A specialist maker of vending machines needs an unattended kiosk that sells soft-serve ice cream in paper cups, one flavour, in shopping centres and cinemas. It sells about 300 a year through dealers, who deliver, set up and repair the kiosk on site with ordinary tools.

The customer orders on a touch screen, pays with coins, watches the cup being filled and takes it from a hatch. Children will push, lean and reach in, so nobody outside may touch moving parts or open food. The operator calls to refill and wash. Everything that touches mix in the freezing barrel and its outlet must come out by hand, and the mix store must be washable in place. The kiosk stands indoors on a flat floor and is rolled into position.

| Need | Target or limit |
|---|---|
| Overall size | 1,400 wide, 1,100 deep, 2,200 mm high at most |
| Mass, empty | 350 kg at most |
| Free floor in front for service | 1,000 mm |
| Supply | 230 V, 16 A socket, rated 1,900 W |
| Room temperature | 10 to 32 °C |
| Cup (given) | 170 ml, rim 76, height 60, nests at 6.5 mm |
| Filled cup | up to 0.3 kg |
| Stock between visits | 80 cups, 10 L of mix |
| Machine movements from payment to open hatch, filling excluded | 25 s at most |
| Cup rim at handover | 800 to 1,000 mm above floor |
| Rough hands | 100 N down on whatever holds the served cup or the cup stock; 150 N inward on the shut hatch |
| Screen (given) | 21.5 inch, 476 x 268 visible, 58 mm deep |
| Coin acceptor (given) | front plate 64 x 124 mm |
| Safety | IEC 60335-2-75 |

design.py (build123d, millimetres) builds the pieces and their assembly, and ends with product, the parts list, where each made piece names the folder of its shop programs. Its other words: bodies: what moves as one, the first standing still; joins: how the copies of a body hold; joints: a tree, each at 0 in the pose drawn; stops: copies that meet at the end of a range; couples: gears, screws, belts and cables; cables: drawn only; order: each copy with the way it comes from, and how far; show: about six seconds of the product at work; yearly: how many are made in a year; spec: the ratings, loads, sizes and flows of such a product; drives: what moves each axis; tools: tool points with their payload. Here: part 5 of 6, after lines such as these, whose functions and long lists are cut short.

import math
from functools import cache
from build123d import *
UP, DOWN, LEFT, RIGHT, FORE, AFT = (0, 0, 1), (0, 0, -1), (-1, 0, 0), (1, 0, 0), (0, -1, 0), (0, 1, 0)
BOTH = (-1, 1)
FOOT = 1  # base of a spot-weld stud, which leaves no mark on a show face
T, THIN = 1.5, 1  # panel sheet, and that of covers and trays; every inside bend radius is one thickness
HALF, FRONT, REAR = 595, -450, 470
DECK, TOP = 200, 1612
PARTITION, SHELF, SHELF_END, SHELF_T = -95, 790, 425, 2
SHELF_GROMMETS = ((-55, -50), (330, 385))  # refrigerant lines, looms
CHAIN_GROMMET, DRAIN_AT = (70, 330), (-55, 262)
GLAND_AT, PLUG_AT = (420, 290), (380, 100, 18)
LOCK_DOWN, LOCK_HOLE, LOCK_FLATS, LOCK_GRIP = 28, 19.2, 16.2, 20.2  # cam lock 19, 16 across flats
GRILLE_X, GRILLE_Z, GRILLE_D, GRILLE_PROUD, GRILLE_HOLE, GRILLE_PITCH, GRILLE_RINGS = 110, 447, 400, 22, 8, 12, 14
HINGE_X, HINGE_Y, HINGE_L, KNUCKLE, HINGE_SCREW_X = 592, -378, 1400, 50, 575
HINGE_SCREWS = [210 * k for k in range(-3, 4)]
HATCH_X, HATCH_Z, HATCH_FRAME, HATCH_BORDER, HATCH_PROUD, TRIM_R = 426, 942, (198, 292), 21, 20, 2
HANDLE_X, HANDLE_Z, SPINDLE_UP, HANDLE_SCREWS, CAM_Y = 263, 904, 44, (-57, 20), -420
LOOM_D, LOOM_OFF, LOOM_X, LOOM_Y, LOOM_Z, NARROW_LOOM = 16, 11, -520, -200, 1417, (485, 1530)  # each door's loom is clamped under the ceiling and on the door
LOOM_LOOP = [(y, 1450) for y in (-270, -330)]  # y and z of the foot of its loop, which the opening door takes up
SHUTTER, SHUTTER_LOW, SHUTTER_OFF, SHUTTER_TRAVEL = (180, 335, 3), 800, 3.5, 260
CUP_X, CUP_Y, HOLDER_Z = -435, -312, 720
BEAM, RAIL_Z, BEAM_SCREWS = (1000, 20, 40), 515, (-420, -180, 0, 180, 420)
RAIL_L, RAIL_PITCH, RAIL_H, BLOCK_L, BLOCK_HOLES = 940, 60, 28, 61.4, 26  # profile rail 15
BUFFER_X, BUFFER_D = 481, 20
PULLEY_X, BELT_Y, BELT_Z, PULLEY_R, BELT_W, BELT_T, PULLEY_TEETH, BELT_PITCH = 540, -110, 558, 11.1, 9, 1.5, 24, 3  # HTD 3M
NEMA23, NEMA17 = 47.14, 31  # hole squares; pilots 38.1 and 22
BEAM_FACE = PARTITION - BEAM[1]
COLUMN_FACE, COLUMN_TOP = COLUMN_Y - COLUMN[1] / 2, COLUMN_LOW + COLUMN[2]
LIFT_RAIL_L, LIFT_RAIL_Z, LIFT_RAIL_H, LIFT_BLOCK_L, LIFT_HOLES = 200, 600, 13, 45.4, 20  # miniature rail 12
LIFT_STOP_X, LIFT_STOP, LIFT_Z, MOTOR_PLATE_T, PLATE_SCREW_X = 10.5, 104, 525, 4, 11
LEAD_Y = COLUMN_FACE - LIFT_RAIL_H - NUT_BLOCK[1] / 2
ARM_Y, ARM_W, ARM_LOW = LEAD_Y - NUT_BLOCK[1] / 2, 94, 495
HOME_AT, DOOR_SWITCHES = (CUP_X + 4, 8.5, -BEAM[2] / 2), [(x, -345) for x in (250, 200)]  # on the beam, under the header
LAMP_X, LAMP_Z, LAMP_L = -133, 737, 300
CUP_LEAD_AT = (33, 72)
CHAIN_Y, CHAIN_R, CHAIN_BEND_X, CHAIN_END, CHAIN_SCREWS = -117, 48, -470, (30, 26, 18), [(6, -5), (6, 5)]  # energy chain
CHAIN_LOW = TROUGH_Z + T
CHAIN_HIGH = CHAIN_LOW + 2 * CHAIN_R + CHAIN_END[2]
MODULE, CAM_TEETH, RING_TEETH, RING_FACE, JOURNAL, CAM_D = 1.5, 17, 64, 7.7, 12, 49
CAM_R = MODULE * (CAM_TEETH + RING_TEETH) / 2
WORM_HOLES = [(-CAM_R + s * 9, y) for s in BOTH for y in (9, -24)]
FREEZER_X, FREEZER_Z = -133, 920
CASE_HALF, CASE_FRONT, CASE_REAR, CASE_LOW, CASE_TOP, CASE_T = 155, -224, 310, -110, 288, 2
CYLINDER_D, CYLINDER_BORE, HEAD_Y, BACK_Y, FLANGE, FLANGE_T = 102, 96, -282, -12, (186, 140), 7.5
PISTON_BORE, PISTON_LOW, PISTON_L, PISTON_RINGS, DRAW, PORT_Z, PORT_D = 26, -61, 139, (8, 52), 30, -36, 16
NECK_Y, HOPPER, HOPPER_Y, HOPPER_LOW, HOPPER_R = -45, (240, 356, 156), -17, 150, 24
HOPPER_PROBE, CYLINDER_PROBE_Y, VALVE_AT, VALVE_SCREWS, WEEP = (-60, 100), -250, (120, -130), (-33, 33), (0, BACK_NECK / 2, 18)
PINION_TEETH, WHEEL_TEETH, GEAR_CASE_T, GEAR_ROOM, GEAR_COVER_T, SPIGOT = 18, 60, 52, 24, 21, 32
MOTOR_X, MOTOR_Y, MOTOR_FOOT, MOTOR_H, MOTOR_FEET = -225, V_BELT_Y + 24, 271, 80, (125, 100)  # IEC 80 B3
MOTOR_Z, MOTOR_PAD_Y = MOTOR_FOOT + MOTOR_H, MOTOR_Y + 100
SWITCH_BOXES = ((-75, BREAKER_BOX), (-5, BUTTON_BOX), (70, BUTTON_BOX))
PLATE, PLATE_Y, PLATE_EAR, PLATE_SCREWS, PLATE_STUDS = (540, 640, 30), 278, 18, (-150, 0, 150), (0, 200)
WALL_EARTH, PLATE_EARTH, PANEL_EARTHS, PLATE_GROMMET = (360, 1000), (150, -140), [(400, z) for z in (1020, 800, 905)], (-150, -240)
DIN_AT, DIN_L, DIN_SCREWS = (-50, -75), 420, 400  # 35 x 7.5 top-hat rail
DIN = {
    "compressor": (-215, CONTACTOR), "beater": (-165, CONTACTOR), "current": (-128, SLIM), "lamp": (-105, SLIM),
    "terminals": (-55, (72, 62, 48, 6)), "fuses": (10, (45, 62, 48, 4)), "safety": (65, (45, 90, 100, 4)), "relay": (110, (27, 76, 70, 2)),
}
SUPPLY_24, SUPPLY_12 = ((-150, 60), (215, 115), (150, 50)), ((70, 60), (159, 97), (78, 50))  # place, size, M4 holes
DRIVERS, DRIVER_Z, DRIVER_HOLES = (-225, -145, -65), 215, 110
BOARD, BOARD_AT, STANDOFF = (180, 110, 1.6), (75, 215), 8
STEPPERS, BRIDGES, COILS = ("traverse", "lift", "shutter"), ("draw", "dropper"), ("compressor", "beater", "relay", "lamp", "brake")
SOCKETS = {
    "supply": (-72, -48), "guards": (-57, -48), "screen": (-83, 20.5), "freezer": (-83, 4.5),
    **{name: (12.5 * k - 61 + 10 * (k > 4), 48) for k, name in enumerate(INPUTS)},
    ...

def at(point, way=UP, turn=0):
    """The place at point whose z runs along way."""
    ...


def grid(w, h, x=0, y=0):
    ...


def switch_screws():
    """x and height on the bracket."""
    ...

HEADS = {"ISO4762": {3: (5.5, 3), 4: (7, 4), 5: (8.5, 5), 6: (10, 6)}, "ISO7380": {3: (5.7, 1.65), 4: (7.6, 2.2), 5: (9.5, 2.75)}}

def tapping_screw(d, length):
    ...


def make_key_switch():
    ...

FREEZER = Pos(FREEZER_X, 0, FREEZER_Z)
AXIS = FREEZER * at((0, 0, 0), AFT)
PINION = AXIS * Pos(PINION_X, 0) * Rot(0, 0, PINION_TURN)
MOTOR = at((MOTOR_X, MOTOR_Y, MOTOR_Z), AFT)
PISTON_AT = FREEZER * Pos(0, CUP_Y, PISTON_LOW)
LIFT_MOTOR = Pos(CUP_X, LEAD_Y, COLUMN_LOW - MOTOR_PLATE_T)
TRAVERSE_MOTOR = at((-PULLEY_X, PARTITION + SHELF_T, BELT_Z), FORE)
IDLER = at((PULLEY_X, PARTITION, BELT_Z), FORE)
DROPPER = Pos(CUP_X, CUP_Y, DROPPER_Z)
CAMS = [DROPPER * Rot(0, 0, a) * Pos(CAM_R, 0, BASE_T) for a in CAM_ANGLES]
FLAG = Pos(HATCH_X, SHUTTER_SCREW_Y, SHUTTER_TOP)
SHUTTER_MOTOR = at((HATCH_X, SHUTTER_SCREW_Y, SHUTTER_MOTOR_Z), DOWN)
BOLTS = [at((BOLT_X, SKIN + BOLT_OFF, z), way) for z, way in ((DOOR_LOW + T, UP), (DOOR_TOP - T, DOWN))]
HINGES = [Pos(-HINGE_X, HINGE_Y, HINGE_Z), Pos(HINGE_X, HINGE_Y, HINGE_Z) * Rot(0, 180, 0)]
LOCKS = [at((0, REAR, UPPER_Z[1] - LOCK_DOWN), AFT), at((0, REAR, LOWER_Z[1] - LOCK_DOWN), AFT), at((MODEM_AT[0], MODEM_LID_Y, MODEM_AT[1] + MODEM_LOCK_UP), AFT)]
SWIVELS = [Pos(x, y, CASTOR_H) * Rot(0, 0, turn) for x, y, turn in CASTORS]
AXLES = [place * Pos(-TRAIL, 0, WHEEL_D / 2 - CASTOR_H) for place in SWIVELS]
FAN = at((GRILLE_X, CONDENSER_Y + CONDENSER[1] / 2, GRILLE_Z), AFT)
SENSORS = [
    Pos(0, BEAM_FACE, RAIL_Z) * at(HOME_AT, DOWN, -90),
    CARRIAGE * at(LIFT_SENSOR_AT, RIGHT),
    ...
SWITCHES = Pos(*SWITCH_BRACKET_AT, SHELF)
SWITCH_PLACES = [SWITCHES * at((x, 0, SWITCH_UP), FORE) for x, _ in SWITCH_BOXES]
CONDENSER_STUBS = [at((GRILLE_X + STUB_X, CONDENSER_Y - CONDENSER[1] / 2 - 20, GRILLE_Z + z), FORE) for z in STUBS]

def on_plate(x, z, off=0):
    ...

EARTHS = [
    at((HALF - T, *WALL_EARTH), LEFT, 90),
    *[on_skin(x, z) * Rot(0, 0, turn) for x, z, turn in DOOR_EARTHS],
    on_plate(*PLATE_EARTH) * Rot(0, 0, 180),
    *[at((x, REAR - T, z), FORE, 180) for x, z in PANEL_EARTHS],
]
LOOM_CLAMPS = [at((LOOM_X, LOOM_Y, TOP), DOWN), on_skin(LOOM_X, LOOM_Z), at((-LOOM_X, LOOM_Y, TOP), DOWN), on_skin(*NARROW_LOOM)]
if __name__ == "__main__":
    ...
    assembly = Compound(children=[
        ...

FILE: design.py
        SWITCH_PLACES[2] * make_key_switch(),  # Service switch-1
        *[SWITCHES * at((x, -3, z), FORE) * tapping_screw(4.2, 9.5) for x, z in switch_screws()],  # Box screw
    ])
# ---- Product

BLUE, PINK, BLACK, WHITE, STAINLESS = "#a8cfda paint", "#efb0c6 paint", "black plastic", "white plastic", "stainless steel"
SHEET, STEEL, INOX, ALUMINIUM, ACETAL = "steel DC01", "mild steel S235", "stainless steel 304", "aluminium 6061-T6", "acetal (POM)"
PITCH = {3: 0.5, 4: 0.7, 5: 0.8, 6: 1, 8: 1.25, 10: 1.5, 19: 1, 20: 1.5}


def made(material, finish, names):
    return {name: {"folder": name.lower().replace(" ", "_"), "material": material, "finish": finish} for name in names.split(", ")}


def bought(what, names, finish=None, material=None, grams=None, threads=(), **more):
    entry = {"bought": what, "finish": finish, "material": material, "grams": grams, "threads": list(threads), **more}
    return {name: {key: value for key, value in entry.items() if value} for name in names.split(", ")}


def tapped(d, points, way, depth, male=False, pitch=None):
    """Threads that run from points along way."""
    return [{"male": male, "d": d, "pitch": pitch or PITCH[d], "from": list(Vector(p)), "to": list(Vector(p) + Vector(way) * depth)} for p in points]


def n(name, *numbers):
    """Copies by their numbers."""
    return [f"{name}-{k}" for k in numbers]


def every(name, count):
    return n(name, *range(1, count + 1))


def one(names):
    return [f"{name}-1" for name in names.split(", ")]


def joined(kind, to, *groups):
    return [[copy, to, kind] for group in groups for copy in group]


def pairs(kind, first, second):
    return [[a, b, kind] for a, b in zip(first, second)]


def put(copies, way=None, travel=40, **more):
    return {"put": one(copies) if isinstance(copies, str) else copies, **({"from": list(way), "travel": travel} if way else {}), **more}


def by_path(copies, *moves):
    return put(copies, path=[list(move) for move in moves])


def group(name, *steps):
    return {"group": name, "steps": list(steps)}


def earth(k):
    return [f"Earth {part}-{k}" for part in ("stud", "terminal", "nut")]


def lock_steps(k):
    return put(n("Lock barrel", k) + n("Lock plug", k), AFT), *[put(n(f"Lock {part}", k), FORE) for part in ("nut", "cam", "screw")]


def joint(name, kind, on, point, axis, span=None, **more):
    return {"name": name, "type": kind, "on": on, "moves": name, "at": list(Vector(point)), "axis": list(axis), **({"range": list(span)} if span else {}), **more}


def cable(d, finish, *runs):
    """Each run is a body and the corners of the cable's way on it; between two runs it hangs free."""
    through = []
    for body, *corners in runs:
        points = [Vector(p) for p in corners]
        for k, (a, b) in enumerate(zip(points, points[1:]), 1):
            way, bend = (b - a).normalized(), min(6 * d, 0.45 * (b - a).length)
            through += [[body, list(p), list(way)] for p in (a + way * bend * (k > 1), b - way * bend * (k < len(points) - 1))]
    return {"d": d, "finish": finish, "through": through}


CASTOR, LOCK, HINGE = "swivel castor with levelling foot, 75 x 27 nylon, plate 90 x 90, 250 kg", "cam lock 19 x 20, cam 38, keyed alike", "piano hinge 60 x 1.5, 1400 long, one leaf tapped M4"
LATCH, TRAVERSE_RAIL, LIFT_RAIL = "flush cabinet handle 33 x 130 with cylinder lock and cam", "profile rail and carriage 15, 940 long, 11.4 kN", "profile rail and carriage miniature 12, 200 long, 2.84 kN"
STEPPER, WORM_MOTOR = "stepper motor NEMA 23 x 56, 1.2 N m, 2.8 A", "worm gear motor 24 V, 30 rpm, 0.5 N m, 0.6 A stalled"
LIFT_UNIT, SHUTTER_UNIT = "lead screw stepper motor 17 x 40, Tr8 x 2, 300 long, 1.7 A", "lead screw stepper motor 17 x 40, Tr8 x 8, 300 long, 1.7 A, with power-off brake 24 V 5 W, 0.4 N m"
PUSH_ROD, BEATER_MOTOR, FAN_UNIT = "electric linear actuator 24 V, 300 N, 15 mm/s, stroke 30, 1.5 A", "capacitor motor IEC 80 B3, 230 V 550 W, 1400 rpm, with thermal cut-out", "external-rotor fan motor with impeller 350, 230 V 130 W, 1350 rpm, with thermal cut-out"
SCREEN_UNIT, PANEL_UNIT = "panel computer with 21.5 inch touch screen, 12 V 35 W", "soft-serve freezer controller with display, inputs for two probes and the beater's current, and a valve output, 12 V 3 W"
LAMP, DOOR_BOLT = "germicidal lamp T5 in a shatterproof sleeve, 230 V 8 W, with holder and ballast", "weld-on spring bolt 8 x 65, throw 20, with hold-back"
STOP = "latching stop button with a mushroom head of 40, 2 NC, in a box 68 x 68"
FRONT_LOCK_AT = (HANDLE_X, FRONT, HANDLE_Z + SPINDLE_UP)

pieces = {
    **made(SHEET, PINK, "Deck, End skirt, Side skirt, Cornice plate, Front band, Side band, Rear band, Roof skin, Gable, Outer rim, Rim step, Inner rim, Drip tray"),
    **made(STEEL, PINK, "Cross tube, Runner, Castor pad, Motor pad, Motor base"),
    **made(SHEET, BLUE, "Left wall, Right wall, Partition, Sill, Header, Bottom rail, Top rail, Ceiling, Upper back panel, Lower back panel, Middle strip, Fan duct, Grille rim, Grille"),
    **made(SHEET, BLUE, "Main door, Main top cap, Main bottom cap, Door rib, Duct cover, Modem box, Modem lid, Narrow door, Narrow top cap, Narrow bottom cap, Coin box, Shutter flag, Shutter motor bracket"),
    **made(SHEET, BLUE, "Saddle, Motor plate, Column cap, Lift arm, Holder, Holder top, Dropper bracket, Tube steady, Electrical plate"),
    **made(SHEET, BLUE, "Chamber, Chamber side, Chain bracket, Chain trough, Switch bracket"),
    **made(STEEL, BLUE, "Shelf tube"),
    **made("aluminium 5052-H32", "aluminium", "Rating plate, Serial plate"),
    **made("acrylic", "clear", "Side pane, Window pane, Cup tube, Head"),
    **made("acrylic", "#bfe0ee plastic", "Sign"),
    **made("acrylic", "#52b9d6 plastic", "Plaque"),
    **made("acrylic", "#e79fbd plastic", "Shutter"),
    **made("acrylic", "#3a3d42 plastic", "Fascia"),
    **made(ACETAL, "#efb0c6 plastic", "Window frame, Hatch frame"),
    **made(ACETAL, WHITE, "Shutter guide, Dropper base, Ring gear, Dropper top, Dropper collar, Tube cap, Scraper, Piston"),
    **made(ACETAL, BLACK, "Cup ring, Dropper housing, Hopper collar"),
    **made(ACETAL, "#c0281e plastic", "Nozzle"),
    **made("PA12", WHITE, "Dropper cam"),
    **made(ALUMINIUM, "black anodised aluminium", "Beam, Column"),
    **made(ALUMINIUM, "aluminium", "Belt clamp, Clamp cap, Nut block, Gear case, Gear cover"),
    **made(INOX, STAINLESS, "Idler stud, Freezer chassis, Freezer foot, Freezer top, Freezer side, Hood, Hood lug, Rod cheek, Hopper bearer, Bulkhead, Hopper wall, Hopper floor, Hopper lid"),
    **made(INOX, STAINLESS, "Cylinder, Cylinder back, Head flange, Head shroud, Feed neck, Air tube, Beater shaft, Beater hub, Spider, Auger, Hand nut"),
    **made("stainless steel 420", STAINLESS, "Output shaft"),
    **made("alloy steel 42CrMo4", "steel", "Pinion shaft, Gear wheel"),
    **made("copper", "copper", "Evaporator, Hopper coil"),
    **made("FR4", "green", "Controller board"),
    **bought("ISO4017 M8x12", "Castor bolt"),
    **bought("ISO4017 M8x25", "Motor bolt"),
    **bought("ISO4762 M3x6", "Shutter motor screw"),
    **bought("ISO4762 M3x8", "Lift rail screw, Lift motor screw, Lift nut screw, Shutter nut screw"),
    **bought("ISO4762 M3x10", "Clamp cap screw"),
    **bought("ISO4762 M3x16", "Dropper motor screw, Home switch screw"),
    **bought("ISO4762 M3x35", "Arm screw"),
    **bought("ISO4762 M5x6", "Lift stop"),
    **bought("ISO4762 M4x8", "Saddle screw"),
    **bought("ISO4762 M4x10", "Clamp screw"),
    **bought("ISO4762 M4x20", "Rail screw, Base screw, Keeper screw"),
    **bought("ISO4762 M4x55", "Housing screw"),
    **bought("ISO4762 M5x8", "Traverse motor screw"),
    **bought("ISO4762 M5x10", "Idler screw"),
    **bought("ISO4762 M5x12", "Column screw"),
    **bought("ISO4762 M5x16", "Motor plate screw"),
    **bought("ISO4762 M6x16", "Beam screw, Foot screw"),
    **bought("ISO4762 M6x60", "Rod bolt"),
    **bought("ISO4762 M6x80", "Gear screw"),
    **bought("ISO7380 M3x6", "Board screw"),
    **bought("ISO7380 M3x12", "Flag screw"),
    **bought("ISO7380 M4x5", "Supply screw"),
    **bought("ISO7380 M4x6", "Handle screw, Hinge screw"),
    **bought("ISO7380 M4x8", "Lock screw"),
    **bought("ISO7380 M4x10", "Coin screw"),
    **bought("ISO7380 M5x10", "Cam screw"),
    **bought("ISO7380 M5x10", "Knob screw", STAINLESS, INOX),
    **bought("TAPPING 2.9x9.5", "Ring screw", STAINLESS),
    **bought("TAPPING 2.9x16", "Sensor screw, Curtain screw"),
    **bought("TAPPING 3.5x9.5", "Duct screw, Modem screw, Hatch screw, Lamp screw, Gear plate screw, Chain screw"),
    **bought("TAPPING 3.5x13", "Window screw"),
    **bought("TAPPING 4.2x9.5", "Cover screw, Hood screw, Valve screw, Bracket screw, Box screw"),
    **bought("TAPPING 4.2x13", "Back screw, Roof screw, Fan screw, Plate screw"),
    **bought("ISO4026 M4x4", "Pulley set screw"),
    **bought("ISO4026 M6x10", "V pulley set screw"),
    **bought("ISO10511 M3", "Flag nut"),
    **bought("ISO4032 M4", "Coin nut"),
    **bought("ISO7040 M6", "Rod nut"),
    **bought("ISO4032 M10", "Motor nut"),
    **bought("ISO7089 M5", "Idler washer"),
    **bought("DIN6799 6", "Idler clip"),
    **bought("ISO2338 5x16", "Gear dowel"),
    **bought("ROD M10x110", "Motor stud"),
    **bought("ROD M8x40", "Head stud", STAINLESS, INOX),
    **bought("grooved pin 3 x 12, ISO 8740", "Shutter stop", "steel", "steel", 0.7),
    **bought("STUD M6x25", "Deck stud"),
    **bought("STANDOFF M3x8", "Standoff"),
    **bought("MAGNET 6x3", "Cam magnet, Head magnet"),
    **bought("INSERT M3x6", "Nozzle insert"),
    **bought("BEARING 6004", "Output inner ring, Output outer ring"),
    **bought("BEARING 6003", "Pinion inner ring, Pinion outer ring"),
    **bought("ORING 104x3", "Head seal", material="silicone"),
    **bought("ORING 21.2x2.65", "Piston seal", material="silicone"),
    **bought("ORING 12.5x2", "Air tube seal", material="silicone"),
    **bought("spot-weld stud M4 x 12, base 18", "Pane stud, Sign stud, Screen stud, Door stud, Plate stud, Earth stud", "steel", STEEL, 3, tapped(4, [(0, 0, 12)], DOWN, 11, True)),
    **bought("stainless spot-weld stud M4 x 12, base 18", "Panel stud", STAINLESS, INOX, 3, tapped(4, [(0, 0, 12)], DOWN, 11, True)),
    **bought("spot-weld keyhole pin 4, head 8, base 18", "Hanger pin", "steel", STEEL, 3),
    **bought("weld-on keyhole pin 5, head 8", "Hook pin", "steel", STEEL, 1),
    **bought("spot-weld stud M4 x 20, base 18", "Guide stud", "steel", STEEL, 4, tapped(4, [(0, 0, 20)], DOWN, 19, True)),
    **bought("flange nut M4", "Pane nut, Sign nut, Screen nut, Door nut, Guide nut, Panel nut, Plate nut, Earth nut", "zinc steel", "steel", 1.3, tapped(4, [(0, 0)], UP, 4.5)),
    **bought("flange nut M6", "Deck nut", "zinc steel", "steel", 3.5, tapped(6, [(0, 0)], UP, 6.5)),
    **bought("flange nut M8", "Motor foot nut", "zinc steel", "steel", 7.5, tapped(8, [(0, 0)], UP, 8.5)),
    **bought("flat knurled thumb screw DIN 653 M3 x 8", "Nozzle screw", STAINLESS, INOX, 2.6, tapped(3, [(0, 0)], DOWN, 8, True)),
    **bought("screw plug DIN908 M10x1, with sealing ring", "Oil plug", "zinc steel", "steel", 7, tapped(10, [(0, 0)], DOWN, 8, True, 1)),
    **bought("hose nipple M8, for a hose of bore 7", "Drain nipple", STAINLESS, INOX, 5.5, tapped(8, [(0, 0)], DOWN, 5, True)),
    **bought("wave washer for a bearing of 42, 0.4 thick", "Output wave washer", "steel", "spring steel", 1.3, flexible=True),
    **bought("wave washer for a bearing of 35, 0.4 thick", "Pinion wave washer", "steel", "spring steel", 1.1, flexible=True),
    **bought("parallel key 6 x 6 x 16", "Wheel key", "steel", "steel C45", 4),
    **bought("parallel key 5 x 5 x 22", "Pulley key", "steel", "steel C45", 4),
    **bought("rotary shaft seal 20 x 32 x 7, type A", "Shaft seal", "black rubber", "rubber FKM", 7),
    **bought("rotary shaft seal 17 x 30 x 7, type A", "Pinion seal", "black rubber", "rubber NBR", 6),
    **bought("soft-serve bell seal for a shaft of 28, 48 x 13.5, food grade", "Bell seal", "black rubber", "silicone", 6),
    **bought("quick-release pin with sprung balls, 4 x 26 grip", "Draw pin", STAINLESS, INOX, 6),
    **bought(DOOR_BOLT, "Bolt guide", BLUE, STEEL, 35),
    **bought(DOOR_BOLT, "Door bolt", "zinc steel", "steel", 36),
    **bought("shoulder bush M4, 7 x 8, flange 12 x 1.5", "Keeper", WHITE, "PA6", 0.4),
    **bought("crimp ring terminal M4 for 1.5 to 2.5 mm2", "Earth terminal", "#2a5fc0 plastic", "copper", 1),
    **bought("flat sealing washer 10 x 18 x 2, food grade", "Float seal", WHITE, "silicone", 0.4),
    **bought("rubber grommet for a hole of 40, bore 32", "Grommet", "black rubber", "rubber", 6),
    **bought("rubber grommet for a hole of 16, bore 10", "Hose grommet", "black rubber", "rubber", 2),
    **bought("rubber grommet for a hole of 6, bore 3", "Lead grommet", "black rubber", "rubber", 0.3),
    **bought("self-adhesive cable clamp 26 x 26, for a loom of 16", "Loom clamp", WHITE, "PA6", 2.7),
    **bought("cable gland M20", "Cord gland", BLACK, "PA6", 11, tapped(20, [(0, 0)], DOWN, 9, True)),
    **bought("cable gland M20", "Gland nut", BLACK, "PA6", 2, tapped(20, [(0, 0)], UP, 6)),
    **bought("moulded mains plug with earth, 250 V 16 A", "Mains plug", BLACK, "PVC", 45),
    **bought(CASTOR, "Castor plate", "zinc steel", "steel", 222),
    **bought(CASTOR, "Castor fork", "#e6e0cf paint", "aluminium", 270),
    **bought(CASTOR, "Castor wheel", BLACK, "PA6", 110),
    **bought(HINGE, "Hinge fixed leaf", BLUE, STEEL, 640, tapped(4, [(HINGE_X - HINGE_SCREW_X, 2 * T, z) for z in HINGE_SCREWS], FORE, 4)),
    **bought(HINGE, "Hinge door leaf", BLUE, STEEL, 560),
    **bought(LOCK, "Lock barrel", "chrome", "zinc", 21, tapped(19, [(0, 0)], DOWN, 20, True)),
    **bought(LOCK, "Lock plug", "chrome", "zinc", 18, tapped(4, [(0, 0, -LOCK_GRIP)], UP, 7)),
    **bought(LOCK, "Lock cam", "zinc steel", "steel", 10),
    **bought(LOCK, "Lock nut", "zinc steel", "steel", 3, tapped(19, [(0, 0)], UP, 3)),
    **bought(LATCH, "Handle case", "chrome", "zinc", 150, tapped(4, [(0, y) for y in HANDLE_SCREWS], UP, 5)),
    **bought(LATCH, "Handle", "chrome", "zinc", 100, tapped(5, [(0, 0, FRONT - CAM_Y)], UP, 10)),
    **bought(LATCH, "Handle cam", "zinc steel", "steel", 22),
    **bought("coin acceptor 64 x 124, pulse output, 12 V 1 W", "Coin acceptor", "chrome", "zinc", 340),
    **bought(SCREEN_UNIT, "Screen", "#2b2d30 paint", "steel", 4300),
    **bought(SCREEN_UNIT, "Screen glass", "#2f3335 plastic", "glass", 320),
    **bought("boxed loudspeaker 8 ohm 5 W", "Speaker", BLACK, "ABS", 70),
    **bought("4G router, 12 V 4 W", "Modem", BLACK, "ABS", 190),
    **bought("LED neon strip 8 x 8, yellow, 12 V 8 W", "Yellow neon", "#f6e27a plastic", "PVC", 85),
    **bought("LED neon strip 8 x 8, pink, 12 V 6 W", "Pink neon", "#f58fc0 plastic", "PVC", 60),
    **bought("LED bar 800, white, 12 V 10 W", "Sign light", WHITE, "aluminium", 110),
    **bought(LAMP, "Lamp holder", "aluminium", "aluminium", 90),
    **bought(LAMP, "Lamp tube", "clear", "glass", 25),
    **bought("inductive proximity switch 18 x 40, senses 5 from its end, 24 V", "Home switch", BLACK, "ABS", 14),
    **bought("inductive proximity switch 18 x 40, senses 5 from its flat side, 24 V", "Shutter switch", BLACK, "ABS", 14),
    **bought("inductive safety switch 18 x 40, senses 5 from its flat side, PNP, 24 V 0.2 A", "Hatch switch", BLACK, "ABS", 14),
    **bought("rubber safety edge 6 x 26, 164 long, trips at 10 N, normally closed, 24 V", "Safety edge", "black rubber", "rubber EPDM", 20),
    **bought("light curtain 240 long, beams at 20, sender or receiver, 24 V", "Light curtain", BLACK, "ABS", 60),
    **bought("contact temperature probe NTC 10 k", "Hopper probe, Cylinder probe", "aluminium", "aluminium", 4),
    **bought("inductive safety switch 18 x 40, two channels, 24 V", "Door switch", BLACK, "ABS", 14),
    **bought("inductive safety switch 18 x 40, senses 5 from its end, PNP, 24 V 0.2 A", "Lamp switch", BLACK, "ABS", 14),
    **bought("reed safety switch 18 x 40, closes 10 from its magnet, 24 V 0.5 A", "Head switch", BLACK, "ABS", 12),
    **bought("energy chain 18 x 26, R48, 32 links of 20, with its two end brackets", "Chain end", BLACK, "PA6", 6),
    **bought("Hall switch 18 x 40, 24 V", "Hall switch", BLACK, "ABS", 12),
    **bought("reflective light sensor 18 x 40, 24 V", "Cup sensor", BLACK, "ABS", 12),
    **bought(TRAVERSE_RAIL, "Traverse rail", "ground steel", "bearing steel", 1360),
    **bought(TRAVERSE_RAIL, "Traverse block", "ground steel", "bearing steel", 180, tapped(4, [(x, y, RAIL_H) for x, y in grid(BLOCK_HOLES, BLOCK_HOLES)], DOWN, 6)),
    **bought(LIFT_RAIL, "Lift rail", "ground steel", "bearing steel", 130),
    **bought(LIFT_RAIL, "Lift block", "ground steel", "bearing steel", 54, tapped(3, [(x, y, LIFT_RAIL_H) for x, y in grid(LIFT_HOLES, LIFT_HOLES)], DOWN, 4.5)),
    **bought("rubber buffer 20 x 20, M6 x 12", "Buffer", "black rubber", "rubber", 14, tapped(6, [(0, 0)], DOWN, 12, True)),
    **bought(STEPPER, "Traverse motor", "black paint", "steel", 685, tapped(5, grid(NEMA23, NEMA23), DOWN, 7)),
    **bought(STEPPER, "Traverse motor shaft", "ground steel", "steel", 16),
    **bought("toothed pulley HTD 3M, 24 teeth, hub 16 with a set screw, bore 8", "Drive pulley", "aluminium", "aluminium", 15, tapped(4, [(0, 8, -10.25)], FORE, 4)),
    **bought("toothed idler HTD 3M, 24 teeth, on ball bearings, bore 8", "Idler", "aluminium", "aluminium", 16),
    **bought("timing belt HTD 3M, 9 wide, endless, 2232 long", "Timing belt", "black rubber", "rubber", 50, flexible=True),
    **bought(LIFT_UNIT, "Lift motor", "black paint", "steel", 274, tapped(3, grid(NEMA17, NEMA17), DOWN, 5)),
    **bought(LIFT_UNIT, "Lift lead screw", "steel", INOX, 99),
    **bought(LIFT_UNIT, "Lift lead nut", "brass", "brass", 14),
    **bought(SHUTTER_UNIT, "Shutter motor", "black paint", "steel", 470, tapped(3, grid(NEMA17, NEMA17), DOWN, 5)),
    **bought(SHUTTER_UNIT, "Shutter lead screw", "steel", INOX, 99),
    **bought(SHUTTER_UNIT, "Shutter lead nut", "brass", "brass", 14),
    **bought("flanged bush 8 x 10 x 5", "Screw bush", "bronze", "sintered bronze", 2),
    **bought("plain bush 12 x 14 x 8, food grade", "Nose bush", WHITE, ACETAL, 0.5),
    **bought("paper cup 76 x 60, 170 ml", "Cup", "white", "card", 6, prop=True),
    **bought(WORM_MOTOR, "Dropper motor", "zinc steel", "steel", 160, tapped(3, [(x + CAM_R, y) for x, y in WORM_HOLES], DOWN, 5)),
    **bought(WORM_MOTOR, "Dropper motor shaft", "steel", "steel", 6),
    **bought(PUSH_ROD, "Push rod", "aluminium", "aluminium", 420),
    **bought(PUSH_ROD, "Push rod ram", "chrome", INOX, 60),
    **bought(PANEL_UNIT, "Freezer panel", "#d9dcdf plastic", "ABS", 180),
    **bought(PANEL_UNIT, "Freezer display", "#1f4fd0 plastic", "glass", 15),
    **bought("lid knob 44, M5", "Lid knob", BLACK, "PA6", 16, tapped(5, [(0, 0)], UP, 10)),
    **bought("float switch M10, 24 V", "Float switch", STAINLESS, INOX, 32, tapped(10, [(0, 0)], DOWN, 12, True)),
    **bought("float switch M10, 24 V", "Float nut", STAINLESS, INOX, 3, tapped(10, [(0, 0)], UP, 4)),
    **bought("thermostatic expansion valve R448A, 0.8 kW", "Expansion valve", "brass", "brass", 60),
    **bought("two-part polyurethane foaming resin", "Insulation", "#e8d9a0 plastic", "polyurethane resin foam", 80),
    **bought("two-part polyurethane foaming resin", "Shroud foam", "#e8d9a0 plastic", "polyurethane resin foam", 35),
    **bought("two-part polyurethane foaming resin", "Hopper jacket", "#e8d9a0 plastic", "polyurethane resin foam", 160),
    **bought("three-way refrigerant solenoid valve R448A, stubs 6, coil 12 V 8 W", "Solenoid valve", "brass", "brass", 320),
    **bought("V pulley A 160, bore 16", "Big pulley", "cast iron", "cast iron", 1900, tapped(6, [(0, -20, 17)], AFT, 12)),
    **bought("V pulley A 71, bore 19", "Small pulley", "cast iron", "cast iron", 560, tapped(6, [(0, -20, 17)], AFT, 10.5)),
    **bought("V-belt A 58, 13 x 8, 1506 long", "V belt", "black rubber", "rubber", 165, flexible=True),
    **bought(BEATER_MOTOR, "Beater motor", "#4d6f8c paint", "aluminium", 9800),
    **bought(BEATER_MOTOR, "Beater motor shaft", "steel", "steel", 180),
    **bought("hermetic compressor R448A, 230 V 700 W, with start relay and overload cut-out", "Compressor", "black paint", "steel", 11500),
    **bought("finned condenser 400 x 400, two rows", "Condenser", "aluminium", "aluminium", 3600),
    **bought("filter drier 19 x 90", "Filter drier", "copper", "copper", 40),
    **bought("high-pressure switch 28 bar, reset by hand, with solder socket 8, 24 V 2 A", "Pressure switch", "brass", "brass", 55),
    **bought(FAN_UNIT, "Fan frame", "black paint", "steel", 2900),
    **bought(FAN_UNIT, "Fan rotor", "black paint", "steel", 1200),
    **bought("enclosed power supply 230 V to 24 V 350 W", "Drive supply", "aluminium", "aluminium", 760, tapped(4, grid(*SUPPLY_24[2]), UP, 5)),
    **bought("enclosed power supply 230 V to 12 V 150 W", "Logic supply", "aluminium", "aluminium", 480, tapped(4, grid(*SUPPLY_12[2]), UP, 5)),
    **bought("stepper driver 24 V 4.2 A", "Stepper driver", BLACK, "aluminium", 230),
    **bought("top-hat rail 35 x 7.5, 420 long", "DIN rail", "zinc steel", "steel", 130),
    **bought("residual-current circuit breaker with overload trip, 230 V 16 A 30 mA, in a box for two modules", "Breaker", WHITE, "PA6", 310),
    **bought(STOP, "Stop box", "#f2c511 plastic", "PC", 110),
    **bought(STOP, "Stop button", "#c0281e plastic", "PC", 40),
    **bought("key switch in a box 68 x 68, 2 NO and 1 NC, key held while on, 24 V", "Service switch", "#d9dcdf plastic", "PC", 160),
    **bought("safety relay 24 V, two channels, monitored, three contacts of 8 A and a signal contact", "Safety relay", "#f2c511 plastic", "PA6", 260),
    **bought("rail relay 230 V 6 A, coil 24 V, reinforced insulation 4 kV", "Lamp relay", "#d9dcdf plastic", "PA6", 55),
    **bought("rail current transducer 230 V 10 A, output 0 to 5 V, isolated", "Current sensor", "#d9dcdf plastic", "PA6", 70),
    **bought("contactor 230 V 12 A, coil 24 V", "Contactor", "#d9dcdf plastic", "PA6", 330),
    **bought("relay 24 V 16 A with forced contacts, in its rail socket", "Drive relay", "#d9dcdf plastic", "PA6", 70),
    **bought("terminal row, 12 ways, 230 V 24 A, one with a fuse 5 x 20, 1 A", "Terminal row", "#8a8f94 plastic", "PA6", 110),
    **bought("terminal row with four fuses 5 x 20, 12 V, 5 A, 4 A and 2 A, and 24 V, 6.3 A", "Fuse row", "#8a8f94 plastic", "PA6", 100),
}

bodies = {
    "cabinet": one("Deck"),
    "traverse": one("Traverse block, Saddle, Belt clamp, Clamp cap, Column, Lift rail, Motor plate, Lift motor, Column cap, Screw bush, Chain bracket") + n("Chain end", 2) + n("Chain screw", 3, 4)
    + every("Saddle screw", 4) + every("Clamp screw", 2) + every("Clamp cap screw", 2) + every("Column screw", 8) + every("Lift rail screw", 8)
    + every("Lift stop", 2) + every("Motor plate screw", 2) + every("Lift motor screw", 4) + n("Home switch", 2) + n("Home switch screw", 3, 4),
    "drive pulley": one("Traverse motor shaft, Drive pulley, Pulley set screw"),
    "idler": one("Idler"),

    "lift": one("Lift block, Lift lead nut, Nut block, Lift arm, Holder, Holder top, Cup ring, Cup, Cup sensor, Lead grommet") + every("Lift nut screw", 2) + every("Arm screw", 4) + every("Ring screw", 2) + n("Sensor screw", 9, 10),
    "lift screw": one("Lift lead screw"),
    "dropper": one("Dropper motor shaft, Dropper cam"),
    "ring gear": one("Ring gear"),
    "cam 2": n("Dropper cam", 2),
    "cam 3": n("Dropper cam", 3),
    "cam 4": n("Dropper cam", 4) + one("Cam magnet"),
    "draw": one("Piston, Draw pin, Push rod ram") + every("Piston seal", 2),
    "beater": one("Output shaft, Gear wheel, Wheel key, Beater shaft, Beater hub, Bell seal") + every("Output inner ring", 2) + every("Spider", 5) + every("Auger", 2) + every("Scraper", 2),
    "pinion": one("Pinion shaft, Pulley key, Big pulley, V pulley set screw") + every("Pinion inner ring", 2),
    "beater rotor": one("Beater motor shaft, Small pulley") + n("V pulley set screw", 2),
    "fan": one("Fan rotor"),
    "main door": one("Main door, Main top cap, Main bottom cap, Duct cover, Hinge door leaf, Screen, Screen glass, Modem box, Modem, Modem lid, Window frame, Window pane, Handle case")
    + every("Door rib", 2) + every("Duct screw", 6) + every("Speaker", 2) + every("Screen stud", 10) + every("Screen nut", 10) + every("Modem screw", 2)
    + every("Window screw", 12) + every("Handle screw", 2) + n("Lock barrel", 3) + n("Lock nut", 3) + n("Loom clamp", 2) + earth(2),
    "handle": one("Handle, Handle cam, Cam screw"),
    "narrow door": one("Narrow door, Narrow top cap, Narrow bottom cap, Plaque, Hatch frame, Coin acceptor, Coin box, Shutter motor bracket, Shutter motor, Chamber, Hatch switch")
    + every("Chamber side", 2) + n("Lead grommet", 2, 3) + n("Sensor screw", 11, 12) + n("Loom clamp", 4)
    + n("Hinge door leaf", 2) + every("Hatch screw", 4) + every("Coin screw", 4) + every("Coin nut", 4) + every("Door stud", 2) + every("Door nut", 2) + every("Shutter stop", 4)
    + every("Bolt guide", 2) + every("Hanger pin", 2) + every("Light curtain", 2) + every("Curtain screw", 4) + earth(3)
    + every("Shutter guide", 2) + every("Guide stud", 6) + every("Guide nut", 6) + every("Shutter motor screw", 4) + every("Shutter switch", 2) + every("Sensor screw", 4),
    "lower bolt": n("Door bolt", 1),
    "upper bolt": n("Door bolt", 2),
    "shutter": one("Shutter, Safety edge, Shutter flag, Shutter lead nut") + every("Flag screw", 2) + every("Flag nut", 2) + every("Shutter nut screw", 2),
    "shutter screw": one("Shutter lead screw"),
    **{f"lock {k}": [f"Lock {part}-{k}" for part in ("plug", "cam", "screw")] for k in (1, 2, 3)},
    **{f"swivel {k}": n("Castor fork", k) for k in (1, 2, 3, 4)},
    **{f"wheel {k}": n("Castor wheel", k) for k in (1, 2, 3, 4)},
}

# The cabinet is MIG stitch welded, its studs spot welded and the stainless steel TIG welded; the refrigerant lines are silver soldered
# Screws that go into metal on the carrier, the gearbox and the pulleys are set with threadlocker
joins = [
    *joined("weld", "Deck-1", every("End skirt", 2), every("Side skirt", 2), every("Cross tube", 3), one("Motor pad, Left wall, Right wall, Partition, Sill, Bottom rail")),
    *[[runner, tube, "weld"] for runner in every("Runner", 2) for tube in every("Cross tube", 3)],
    *pairs("weld", every("Castor pad", 4), n("Runner", 1, 2, 1, 2)),
    *[join for wall in one("Left wall, Right wall") for join in joined("weld", wall, every("Shelf tube", 2), one("Partition, Ceiling"))],
    *joined("weld", "Ceiling-1", one("Header, Top rail")),
    *joined("weld", "Partition-1", every("Shelf tube", 2), one("Chain trough")),
    *pairs("weld", every("Hook pin", 4), n("Hinge fixed leaf", 1, 1, 2, 2)),
    *pairs("weld", n("Earth stud", 4, 5, 6, 7), one("Electrical plate, Upper back panel, Lower back panel, Middle strip")),
    *joined("weld", "Chamber-1", every("Chamber side", 2)),
    *joined("weld", "Left wall-1", every("Pane stud", 6), one("Dropper bracket, Tube steady")),
    *joined("weld", "Right wall-1", every("Pane stud", 12)[6:], every("Plate stud", 2), n("Earth stud", 1)),
    *joined("weld", "Inner rim-1", every("Sign stud", 5)),
    *joined("weld", "Grille rim-1", one("Lower back panel, Grille")),
    ["Fan duct-1", "Lower back panel-1", "weld"],
    *[join for plate in every("Cornice plate", 2) for join in joined("weld", plate, every("Side band", 2), one("Front band, Rear band"))],
    *joined("weld", "Cornice plate-2", one("Gable, Outer rim, Inner rim")),
    *joined("weld", "Roof skin-1", one("Gable, Outer rim")),
    *joined("weld", "Rim step-1", one("Outer rim, Inner rim")),
    *joined("weld", "Main door-1", one("Main top cap, Main bottom cap, Modem box, Hinge door leaf"), every("Door rib", 2), every("Screen stud", 10), n("Earth stud", 2)),
    *joined("weld", "Narrow door-1", one("Narrow top cap, Narrow bottom cap"), n("Hinge door leaf", 2), every("Bolt guide", 2), every("Door stud", 2), every("Hanger pin", 2), every("Guide stud", 6), n("Earth stud", 3)),
    *joined("weld", "Hood-1", every("Panel stud", 2)),
    *joined("weld", "Head flange-1", every("Head stud", 4)),
    *joined("weld", "Holder-1", one("Lift arm, Holder top")),
    *joined("weld", "Freezer chassis-1", every("Freezer foot", 4), every("Hopper bearer", 2), every("Hood lug", 2), every("Rod cheek", 2), one("Bulkhead, Cylinder, Head shroud, Freezer top")),
    *joined("weld", "Cylinder-1", one("Cylinder back, Head flange, Feed neck")),
    *joined("weld", "Hopper floor-1", every("Hopper bearer", 2), one("Hopper wall, Feed neck")),
    *joined("weld", "Bulkhead-1", every("Hopper bearer", 2), one("Cylinder back")),
    *pairs("weld", one("Head shroud, Beater hub"), one("Head flange, Spider")),
    *joined("weld", "Beater shaft-1", every("Spider", 5)),
    *[[auger, spider, "weld"] for auger in every("Auger", 2) for spider in n("Spider", 4, 5)],
    *pairs("solder", one("Evaporator, Hopper coil, Expansion valve, Filter drier, Pressure switch"), one("Cylinder, Hopper wall, Evaporator, Condenser, Condenser")),
    *pairs("glue", every("Yellow neon", 2) + every("Pink neon", 2), n("Side pane", 1, 2, 1, 2)),
    *joined("glue", "Right wall-1", one("Rating plate, Serial plate")),
    *pairs("glue", one("Plaque, Fascia, Screen glass, Modem, Sign light, Cam magnet"), one("Narrow door, Hood, Screen, Modem box") + n("Cornice plate", 2) + n("Dropper cam", 4)),
    *pairs("glue", one("Insulation, Hopper jacket, Hopper probe, Cylinder probe"), one("Freezer chassis, Hopper floor, Hopper floor, Cylinder")),
    *pairs("glue", one("Shroud foam, Head magnet, Safety edge"), one("Head shroud, Head, Shutter")),
    *pairs("snap", every("Grommet", 7), one("Partition, Partition, Partition, Ceiling, Freezer chassis, Freezer chassis, Electrical plate")),
    *pairs("snap", one("Hose grommet") + every("Lead grommet", 3), one("Partition, Holder top, Chamber, Chamber")),
    *pairs("glue", every("Loom clamp", 4), one("Ceiling, Main door, Ceiling, Narrow door")),
    *pairs("press", one("Screw bush, Nose bush, Dropper cam, Shaft seal, Pinion seal, Gear wheel, Bell seal"), one("Column cap, Head, Dropper motor shaft, Gear case, Gear cover, Output shaft, Beater hub")),
    *joined("press", "Head-1", every("Nozzle insert", 2)),
    ["Draw pin-1", "Piston-1", "snap"],
    *joined("press", "Deck-1", every("Deck stud", 8)),
    *pairs("press", every("Shutter stop", 4), n("Shutter guide", 1, 1, 2, 2)),
    *joined("press", "Electrical plate-1", every("Standoff", 6)),
    *joined("press", "Gear case-1", every("Gear dowel", 2)),
    *joined("press", "Output shaft-1", every("Output inner ring", 2)),
    *joined("press", "Pinion shaft-1", every("Pinion inner ring", 2)),
    *joined("snap", "DIN rail-1", every("Contactor", 2), one("Current sensor, Lamp relay, Terminal row, Fuse row, Safety relay, Drive relay")),
    *[["Coin box-1", pin, "rests"] for pin in every("Hanger pin", 2)],
    *pairs("rests", one("Drip tray, Dropper collar, Cup, Cup tube, Tube cap, Hopper lid, Hopper collar, Air tube"), one("Deck, Dropper top, Cup ring, Dropper collar, Cup tube, Hopper wall, Freezer top, Feed neck")),
]

TRAVEL = [s * (BUFFER_X - BUFFER_D / 2 - BLOCK_L / 2) - CUP_X for s in BOTH]
STROKE = [LIFT_RAIL_Z + s * (LIFT_STOP - HEADS["ISO4762"][5][0] / 2 - LIFT_BLOCK_L / 2) - LIFT_Z for s in BOTH]
TO_HEAD, TO_HATCH = FREEZER_X - CUP_X, HATCH_X - CUP_X

joints = [
    joint("traverse", "slide", "cabinet", (CUP_X, BEAM_FACE, RAIL_Z), RIGHT, TRAVEL),
    joint("drive pulley", "hinge", "cabinet", TRAVERSE_MOTOR.position, FORE),
    joint("idler", "hinge", "cabinet", IDLER.position, FORE),
    joint("lift", "slide", "traverse", (CUP_X, COLUMN_FACE, LIFT_Z), UP, STROKE, after={"traverse": TO_HATCH}),
    joint("lift screw", "hinge", "traverse", LIFT_MOTOR.position, UP),
    *[joint(name, "hinge", "cabinet", place.position, UP) for name, place in zip(("dropper", "cam 2", "cam 3", "cam 4", "ring gear"), (*CAMS, DROPPER))],
    joint("draw", "slide", "cabinet", PISTON_AT.position, UP, (0, DRAW)),
    *[joint(name, "hinge", "cabinet", place.position, AFT) for name, place in (("beater", AXIS), ("pinion", PINION), ("beater rotor", MOTOR), ("fan", FAN))],
    joint("main door", "hinge", "cabinet", HINGES[0].position, DOWN, (0, 115), after={"handle": 90}),
    joint("handle", "hinge", "main door", FRONT_LOCK_AT, AFT, (0, 90), holds_by=one("Handle, Handle case")),
    joint("narrow door", "hinge", "cabinet", HINGES[1].position, UP, (0, 100), after={"handle": 90, "main door": 90, "lower bolt": 20, "upper bolt": 20}),
    *[joint(f"{end} bolt", "slide", "narrow door", place.position, Plane(place).z_dir, (0, 20), holds_by=n("Door bolt", k) + n("Bolt guide", k)) for k, end, place in zip((1, 2), ("lower", "upper"), BOLTS)],
    joint("shutter", "slide", "narrow door", FLAG.position, UP, (0, SHUTTER_TRAVEL)),
    joint("shutter screw", "hinge", "narrow door", SHUTTER_MOTOR.position, UP),
    *[joint(f"lock {k}", "hinge", on, place.position, FORE, (0, 90), holds_by=n("Lock plug", k) + n("Lock barrel", k)) for k, on, place in zip((1, 2, 3), ("cabinet", "cabinet", "main door"), LOCKS)],
    *[joint(f"swivel {k}", "hinge", "cabinet", place.position, UP) for k, place in enumerate(SWIVELS, 1)],
    *[joint(f"wheel {k}", "hinge", f"swivel {k}", place.position, Plane(place).y_dir) for k, place in enumerate(AXLES, 1)],
]

stops = [
    *[{"joint": "traverse", "at": end, "between": ["Traverse block-1", buffer]} for end, buffer in zip(TRAVEL, every("Buffer", 2))],
    *[{"joint": "lift", "at": end, "between": ["Lift block-1", stop]} for end, stop in zip(STROKE, every("Lift stop", 2))],
]

couples = [
    {"follows": "drive pulley", "drive": "traverse", "ratio": 360 / (PULLEY_TEETH * BELT_PITCH), "between": one("Drive pulley, Belt clamp"), "belt": "Timing belt-1"},
    {"follows": "idler", "drive": "drive pulley", "between": one("Idler, Drive pulley"), "belt": "Timing belt-1"},
    {"follows": "lift screw", "drive": "lift", "ratio": -360 / 2, "between": one("Lift lead screw, Lift lead nut"), "unit": True},
    {"follows": "shutter screw", "drive": "shutter", "ratio": -360 / 8, "between": one("Shutter lead screw, Shutter lead nut"), "unit": True},
    {"follows": "ring gear", "drive": "dropper", "ratio": -CAM_TEETH / RING_TEETH, "between": one("Ring gear, Dropper cam")},
    *[{"follows": f"cam {k}", "drive": "ring gear", "ratio": -RING_TEETH / CAM_TEETH, "between": n("Dropper cam", k) + one("Ring gear")} for k in (2, 3, 4)],
    {"follows": "pinion", "drive": "beater", "ratio": -WHEEL_TEETH / PINION_TEETH, "between": one("Pinion shaft, Gear wheel")},
    {"follows": "beater rotor", "drive": "pinion", "between": one("Small pulley, Big pulley"), "belt": "V belt-1"},
]

drives = [
    {"joint": "traverse", "by": one("Traverse motor, Traverse motor shaft"), "rated": 50, "peak": 100, "speed": 300},
    {"joint": "lift", "by": one("Lift motor, Lift lead screw"), "rated": 150, "peak": 250, "speed": 30},
    {"joint": "dropper", "by": one("Dropper motor, Dropper motor shaft"), "rated": 0.5, "peak": 1, "speed": 180},
    {"joint": "draw", "by": one("Push rod, Push rod ram"), "rated": 300, "peak": 400, "speed": 15},
    {"joint": "beater", "by": one("Beater motor, Beater motor shaft"), "rated": 26, "peak": 48, "speed": 1120},
    {"joint": "shutter", "by": one("Shutter motor, Shutter lead screw"), "rated": 45, "peak": 90, "speed": 80, "brake": True},
    {"joint": "fan", "by": one("Fan frame, Fan rotor"), "rated": 0.5, "peak": 0.7, "speed": 8100},
]

# Supply rails, and what hangs on them
#   230 V 16 A: cord, gland, residual-current breaker behind the main door, terminal row
#     earth: to studs of their own in the wall, both doors, the electrical plate and the three back panels; the minus of both supplies is earthed too
#     contactor 1: compressor 4 A and fan 0.6 A, 3 x 1.5 mm2; contactor 2: beater motor 4 A, its live core looped through the current sensor, 3 x 1.5 mm2; lamp relay: germicidal lamp, fused 1 A
#   24 V 14.6 A, drive supply: to the board, fused 5 A, and through the fuse row's 6.3 A to the safety relay
#     the safety relay watches the stop button and the door switch, each on two channels; the service key bridges the door switch alone
#   Guarded 24 V, behind the safety relay's contacts: the stop button or an open door cuts every drive, whatever the processor does
#     driver 3: shutter motor 1.7 A, in the narrow door's loom, with its brake 0.2 A; it stays fed while the hatch is open, and without supply the brake locks the shutter
#     drive relay, whose coil is fed by the hatch switch, so only with the shutter down: driver 1, traverse motor 2.8 A; driver 2, lift motor 1.7 A, in the energy chain; 4 x 0.75 mm2 each
#     board: push rod 1.5 A and dropper motor 0.6 A by its two bridges; contactor 2's coil through the head switch, so that the beater can't run with the head off
#     lamp relay's coil: through the hatch switch and the lamp switch, a second door switch that no key bridges
#   Board, on unguarded 24 V: contactor 1's coil through the pressure switch; each coil and the brake has its transistor
#     inputs: traverse home, lift home and cup sensor (energy chain), shutter ends and coin pulse (narrow door), Hall switch (dropper loom), float switch (freezer loom),
#     the safety relay's signal contact, and the light curtain in series with the safety edge, which send the shutter back up
#   12 V 12.5 A, logic supply, its minus linked to that of 24 V, through the fuse row
#     5 A: screen 3 A with its speakers and modem (main door's loom, with the serial line); 4 A: neon strips and sign light 3.2 A; 2 A: coin acceptor and freezer controller
#     freezer controller: starts freezing by the cylinder's probe and ends it by the beater's current, keeps the hopper cold by its probe and the solenoid valve, and calls over its serial line
RUBBER, EARTH = "black rubber", "#7fb52a plastic"


def terminal(x, z, off):
    """A point over the electrical plate."""
    return tuple(on_plate(x, z, off).position)


def jumper(d, finish, start, end, lift=85):
    """A wire that arches from one terminal on the plate to another."""
    (x, z, _), (u, w, _) = start, end
    return cable(d, finish, ("cabinet", terminal(*start), terminal(0.97 * x + 0.03 * u, 0.97 * z + 0.03 * w, lift), terminal(0.03 * x + 0.97 * u, 0.03 * z + 0.97 * w, lift), terminal(*end)))


def down_shelf(x, y):
    """The way through the looms' grommet, off its middle by x and y."""
    return [(SHELF_GROMMETS[1][0] + x, SHELF_GROMMETS[1][1] + y, z) for z in (SHELF + 25, SHELF - 60)]


def shifted(route, by):
    """The way of a lead that is tied beside another."""
    return [Vector(p) + Vector(by) for p in route]


def socket(name, off=17):
    x, y = SOCKETS[name]
    return BOARD_AT[0] - x, BOARD_AT[1] + y, off


def from_board(name, off=70):
    return terminal(*socket(name)), terminal(*socket(name, off))


def clamp(name, way, end):
    """A clamp of a device on the rail, at its upper (1) or lower (-1) end."""
    x, (w, h, depth, ways) = DIN[name]
    return x + w * ((way + 0.5) / ways - 0.5), DIN_AT[1] + end * (h / 2 - 8), 0.7 * depth - 4


def lug(supply, k):
    """A supply's screw terminal: the mains go to the lowest three."""
    (x, z), (length, _), _ = supply
    return x + length / 2 - 9, z + 9.5 * k, 21


def plug(k, z):
    """A place on a stepper driver's terminals."""
    return DRIVERS[k] + 30, DRIVER_Z + z, 22


def rising(start, off=115):
    x, z, _ = start
    return terminal(*start), terminal(x, z, off)


def over_plate(start, off=115):
    """From a terminal over the plate's top edge, to its front."""
    top = PLATE[1] / 2 + 20
    return *rising(start, off), terminal(start[0], top - 10, 70), terminal(start[0], top, -60)


def through_plate(x, z):
    """From behind the plate through its grommet, off its middle by x and z."""
    return [terminal(PLATE_GROMMET[0] + x, PLATE_GROMMET[1] + z, off) for off in (70, -50)]


def to_box(k, x):
    """Over the switch bracket into the top of a box."""
    top = SWITCH_BOXES[k][1][0][1] / 2
    return [(SWITCH_PLACES[k] * Pos(x, *p)).position for p in ((105, -60), (105, 20), (top, 20))]


def to_earth(k):
    return [(EARTHS[k] * Pos(x, 0, z)).position for x, z in ((50, 14), (18, FOOT + 2.5))]


def on_freezer(*points):
    return [FREEZER.position + Vector(p) for p in points]


def along(place, *points):
    return [(place * Pos(p)).position for p in points]


def narrow_door_lead(k, d, colour, start, end, *more):
    """Lead k of the narrow door's loom: the first lies in the middle, the other ten round it."""
    x, z, _ = Vector((LOOM_D - d) / 2 - 0.2 if k else 0, 0).rotate(Axis.Z, 36 * k)
    under_ceiling, on_door = (along(place, *[(x, y, LOOM_OFF + z) for y in ys]) for place, ys in zip(LOOM_CLAMPS[2:], ((-90, 60), (-30, 25))))
    before, loop = (shifted(route, (x, 0, z)) for route in ([terminal(100, 360, 70)], [(510, *p) for p in LOOM_LOOP]))
    return cable(d, colour, ("cabinet", *start, *before, (500, 100, 1570), *under_ceiling, *loop), ("narrow door", (NARROW_LOOM[0] + x, -395, 1560 + z), *on_door, *end), *more)


CHAIN_X, CHAIN_Z = CHAIN_GROMMET
CHAIN_RUNS = CHAIN_LOW + CHAIN_END[2] / 2, CHAIN_HIGH - CHAIN_END[2] / 2
TO_CHAIN = [terminal(10, -200, 125), *down_shelf(8, 5), (380, 380, 600), (380, -20, 360), (CHAIN_X, -40, CHAIN_Z), (CHAIN_X, -104, CHAIN_Z)]
IN_CHAIN = (
    [(CHAIN_X, CHAIN_Y, CHAIN_Z), (40, CHAIN_Y, CHAIN_RUNS[0]), (CHAIN_BEND_X, CHAIN_Y, CHAIN_RUNS[0])],
    [(CHAIN_BEND_X, CHAIN_Y, CHAIN_RUNS[1]), (CUP_X + 35, CHAIN_Y, CHAIN_RUNS[1]), (CUP_X + 45, -150, 425)],
)
TO_DROPPER = [(40, 100, 1330), (45, -80, 840), (30, -104, 784), (-380, -108, 784)]
TO_FREEZER = [terminal(-100, 130, 110), (40, 400, 1060), (-43, 360, 980), (-43, 290, 980), (0, 170, 1020)]
TO_HOOD = [*TO_FREEZER, (0, -60, 1020), (-78, -170, 1048), (-78, -245, 1048)]
TO_MAIN_DOOR = [terminal(165, 330, 110), terminal(165, 345, -60), (400, 150, 1580), (-400, 100, 1585), *along(LOOM_CLAMPS[0], (-1.8, -90, LOOM_OFF), (-1.8, 70, LOOM_OFF)), *[(LOOM_X, *p) for p in LOOM_LOOP]]
IN_MAIN_DOOR = [(LOOM_X, -400, 1500), *along(LOOM_CLAMPS[1], (-1.8, -33, LOOM_OFF), (-1.8, 25, LOOM_OFF))]
TO_LIGHTS = [*rising(clamp("fuses", 1, 1)), terminal(190, 130, 70), terminal(190, 345, 50), (500, 100, 1540)]
FROM_EARTH = rising(clamp("terminals", 5, -1), 125)
THROUGH_PORT = TO_HOOD[:-3:-1]
LEAD_X, LEAD_DOWN = CUP_X + CUP_LEAD_AT[0], CUP_Y + CUP_LEAD_AT[1]

cables = [
    # Mains; the cord is 2.5 m long and lies coiled under the plinth
    cable(10, RUBBER, ("cabinet", PLUG_AT, (380, 220, 18), (*GLAND_AT, 60), *[(*GLAND_AT, DECK + z) for z in (-22, 10, 100)], (400, 330, 420), *down_shelf(-8, 0)[::-1], *through_plate(-7, -3), *to_box(0, -14))),
    cable(8, RUBBER, ("cabinet", *rising(clamp("terminals", 0, -1), 80), *through_plate(4, -7), *to_box(0, 14))),
    jumper(7, RUBBER, clamp("terminals", 0, 1), clamp("compressor", 0, 1), 115),
    jumper(7, RUBBER, clamp("terminals", 1, 1), clamp("beater", 0, 1), 100),
    jumper(6, RUBBER, clamp("beater", 1, -1), clamp("current", 0, -1), 90),
    jumper(5, RUBBER, clamp("terminals", 2, -1), clamp("lamp", 1, -1), 85),
    jumper(7, RUBBER, clamp("terminals", 3, 1), lug(SUPPLY_24, -3), 65),
    jumper(7, RUBBER, clamp("terminals", 4, 1), lug(SUPPLY_12, -3), 110),
    cable(3, EARTH, ("cabinet", *FROM_EARTH, terminal(200, -90, 110), *to_earth(0))),
    cable(3, EARTH, ("cabinet", *FROM_EARTH, *shifted(TO_MAIN_DOOR, (8, 0, 0))), ("main door", *shifted(IN_MAIN_DOOR, (8, 0, 0)), *to_earth(1))),
    narrow_door_lead(1, 3, EARTH, FROM_EARTH, [(505, -430, 1485), *to_earth(2)]),
    *[cable(3, EARTH, ("cabinet", *FROM_EARTH, terminal(-40, -170 - 20 * k, 140), *to_earth(3 + k))) for k in range(4)],
    jumper(3, EARTH, clamp("terminals", 5, 1), lug(SUPPLY_24, 0), 75),
    cable(8, RUBBER, ("cabinet", *rising(clamp("compressor", 0, -1), 100), *down_shelf(0, 10), (350, 380, 560), (345, 200, 380), (300, 100, 285), (252, 90, 278))),
    cable(6, RUBBER, ("cabinet", (252, 105, 290), (330, 180, 330), (355, 330, 400), (355, 412, GRILLE_Z), (GRILLE_X + 48, 412, GRILLE_Z))),
    cable(8, RUBBER, ("cabinet", *rising(clamp("beater", 0, -1), 115), *down_shelf(0, -10), (250, 380, 700), (-100, 280, 700), (-190, 250, 600), (MOTOR_X, MOTOR_Y + 94, MOTOR_Z + 124))),
    cable(5, RUBBER, ("cabinet", *rising(clamp("lamp", 0, -1), 90), *through_plate(-4, 9), (70, 100, 800), (60, -107, 800), (50, -107, 775), (-300, -104, 775), (-315, -107, LAMP_Z), (LAMP_X - LAMP_L / 2, -107, LAMP_Z))),
    # On the plate: 24 V, guarded 24 V, 12 V and signals
    jumper(5, RUBBER, lug(SUPPLY_24, 2), socket("supply"), 55),
    jumper(6, RUBBER, lug(SUPPLY_24, 3), clamp("fuses", 3, -1), 120),
    jumper(6, RUBBER, clamp("fuses", 3, 1), clamp("safety", 0, 1), 120),
    jumper(5, RUBBER, clamp("safety", 1, 1), socket("guards"), 115),
    jumper(5, RUBBER, clamp("safety", 2, 1), plug(2, -35), 125),
    jumper(5, RUBBER, clamp("safety", 3, -1), clamp("relay", 0, -1), 115),
    jumper(3, RUBBER, clamp("safety", 3, 1), socket("door"), 130),
    *[jumper(5, RUBBER, clamp("relay", 0, 1), plug(k, -35), 110 + 8 * k) for k in (0, 1)],
    *[jumper(4, RUBBER, socket(name), plug(k, 35), 70 - 10 * k) for k, name in enumerate(STEPPERS)],
    jumper(5, RUBBER, lug(SUPPLY_12, 3), clamp("fuses", 1, -1), 115),
    jumper(4, RUBBER, lug(SUPPLY_12, 1), lug(SUPPLY_24, 1), 50),
    jumper(4, RUBBER, socket("screen"), clamp("fuses", 2, 1), 60),
    *[jumper(4, RUBBER, socket(name), clamp(name, 1, 1), 90 + 6 * k) for k, name in enumerate(COILS[:4])],
    # Stop button, service key, door, lamp and pressure switches
    *[cable(5, RUBBER, ("cabinet", *rising(clamp("safety", k, -1)), *through_plate(*by), *to_box(k, 0))) for k, by in ((1, (4, 5)), (2, (10, 1)))],
    *[
        cable(d, RUBBER, ("cabinet", *over_plate(start), (400, 0, 1590), (x + 50, -280, 1570), (x, y + 30, 1580), (x, y + 6, 1580)))
        for d, start, (x, y) in zip((4, 3), (clamp("safety", 0, -1), socket("lamp door")), DOOR_SWITCHES)
    ],
    cable(3, RUBBER, ("cabinet", *from_board("pressure", 110), terminal(10, -200, 130), *down_shelf(-3, -4), (250, 380, 690), (0, 240, 690), *along(CONDENSER_STUBS[1], (45, 0, 25), (12, 0, 25)))),
    # Carrier: the traverse motor and its switch, then the energy chain's lift motor, lift switch and cup sensor
    cable(6, RUBBER, ("cabinet", *rising(plug(0, -5), 110), terminal(0, -200, 130), *down_shelf(9, -5), (200, 420, 720), (-400, 300, 680), (-520, 0, 500), (-PULLEY_X, -41, BELT_Z - 33))),
    cable(3, RUBBER, ("cabinet", *from_board("traverse home", 110), *shifted(TO_CHAIN, (-7, -3, 7)), (40, -100, 400), (0, -100, 470), (-400, -100, 470), (CUP_X + 12, -105, 490))),
    *[
        cable(d, RUBBER, ("cabinet", *start, *shifted(TO_CHAIN + IN_CHAIN[0], by)), ("traverse", *shifted(IN_CHAIN[1], by), *end), *more)
        for d, start, by, end, *more in (
            (6, rising(plug(1, -5), 120), (0, 0, 0), ((-390, -200, 430), (CUP_X + 26, LEAD_Y, 430))),
            (3, from_board("lift home", 110), (0, 5, 2), ((-385, -160, 460), (-388, -180, 520), (-405, -202, 530), (-407, -202, 512))),
            (
                3, from_board("cup", 110), (0, -5, 2), ((-380, -185, 450), (-380, -195, 385), (LEAD_X, LEAD_DOWN, 385), (LEAD_X, LEAD_DOWN, 440)),
                ("lift", (LEAD_X, LEAD_DOWN, ARM_LOW), (LEAD_X, LEAD_DOWN, HOLDER_Z + 18), *along(SENSORS[6], (6, 0, 6))),
            ),
        )
    ],
    cable(CHAIN_END[2], BLACK, ("cabinet", (-CHAIN_END[0] / 2, CHAIN_Y, CHAIN_RUNS[0]), IN_CHAIN[0][-1]), ("traverse", IN_CHAIN[1][0], (CUP_X - CHAIN_END[0] / 2, CHAIN_Y, CHAIN_RUNS[1]))),
    # Dropper and freezer
    cable(5, RUBBER, ("cabinet", *over_plate(socket("dropper"), 70), *TO_DROPPER, (-450, -240, 784), (-480, -290, 780), (CUP_X - CAM_R, -297.5, 780))),
    cable(3, RUBBER, ("cabinet", *over_plate(socket("cam"), 70), *shifted(TO_DROPPER, (3, -3, 2)), (-385, -150, 830), (-390, -230, 865), (-399, -244, 855))),
    cable(6, RUBBER, ("cabinet", *from_board("draw"), *TO_HOOD, (-90, -275, 1090), (-119, -278, 1110))),
    cable(5, RUBBER, ("cabinet", *from_board("freezer"), *shifted(TO_HOOD, (5, 0, -4)), (-60, -290, 1055), (-60, -332.5, 1080))),
    cable(3, RUBBER, ("cabinet", *rising(clamp("current", 1, 1)), *shifted(TO_HOOD, (5, 0, 5)), (-68, -290, 1058), (-68, -332.5, 1080))),
    cable(3, RUBBER, ("cabinet", *from_board("head"), *shifted(TO_HOOD, (0, 0, -8)), *on_freezer((14, -240, 118), (14, -240, 85)), *along(SENSORS[9], (20, 0, 5), (6, 0, 5)))),
    cable(3, RUBBER, ("cabinet", *from_board("float"), *shifted(TO_FREEZER, (-5, 0, 4)), (-60, 95, 1025), (-73, 83, 1059))),
    cable(4, RUBBER, ("cabinet", *rising(clamp("fuses", 0, 1)), *shifted(TO_HOOD, (-6, 0, -2)), (-75, -290, 1050), (-75, -332.5, 1080))),
    *[
        cable(3, RUBBER, ("cabinet", (x, -332.5, 1080), (x, -290, 1052), *shifted(THROUGH_PORT, by), *on_freezer(*end)))
        for x, by, end in (
            (-45, (10, 0, 1), ((125, -140, 60), (VALVE_AT[0], VALVE_AT[1], CASE_LOW + 60))),
            (-50, (0, 0, 5), ((100, -170, 100), (105, -218.5, 0), (60, -218.5, 0), (60, -234, 0), (CYLINDER_D / 2 + 4, CYLINDER_PROBE_Y + 10, 0))),
            (-85, (-10, 0, 2), ((75, -90, 115), (128, -25, 105), (128, 50, 105), (-40, 65, 112), (HOPPER_PROBE[0], HOPPER_Y + HOPPER_PROBE[1], 120), (HOPPER_PROBE[0], HOPPER_Y + HOPPER_PROBE[1], HOPPER_LOW - 6))),
        )
    ],
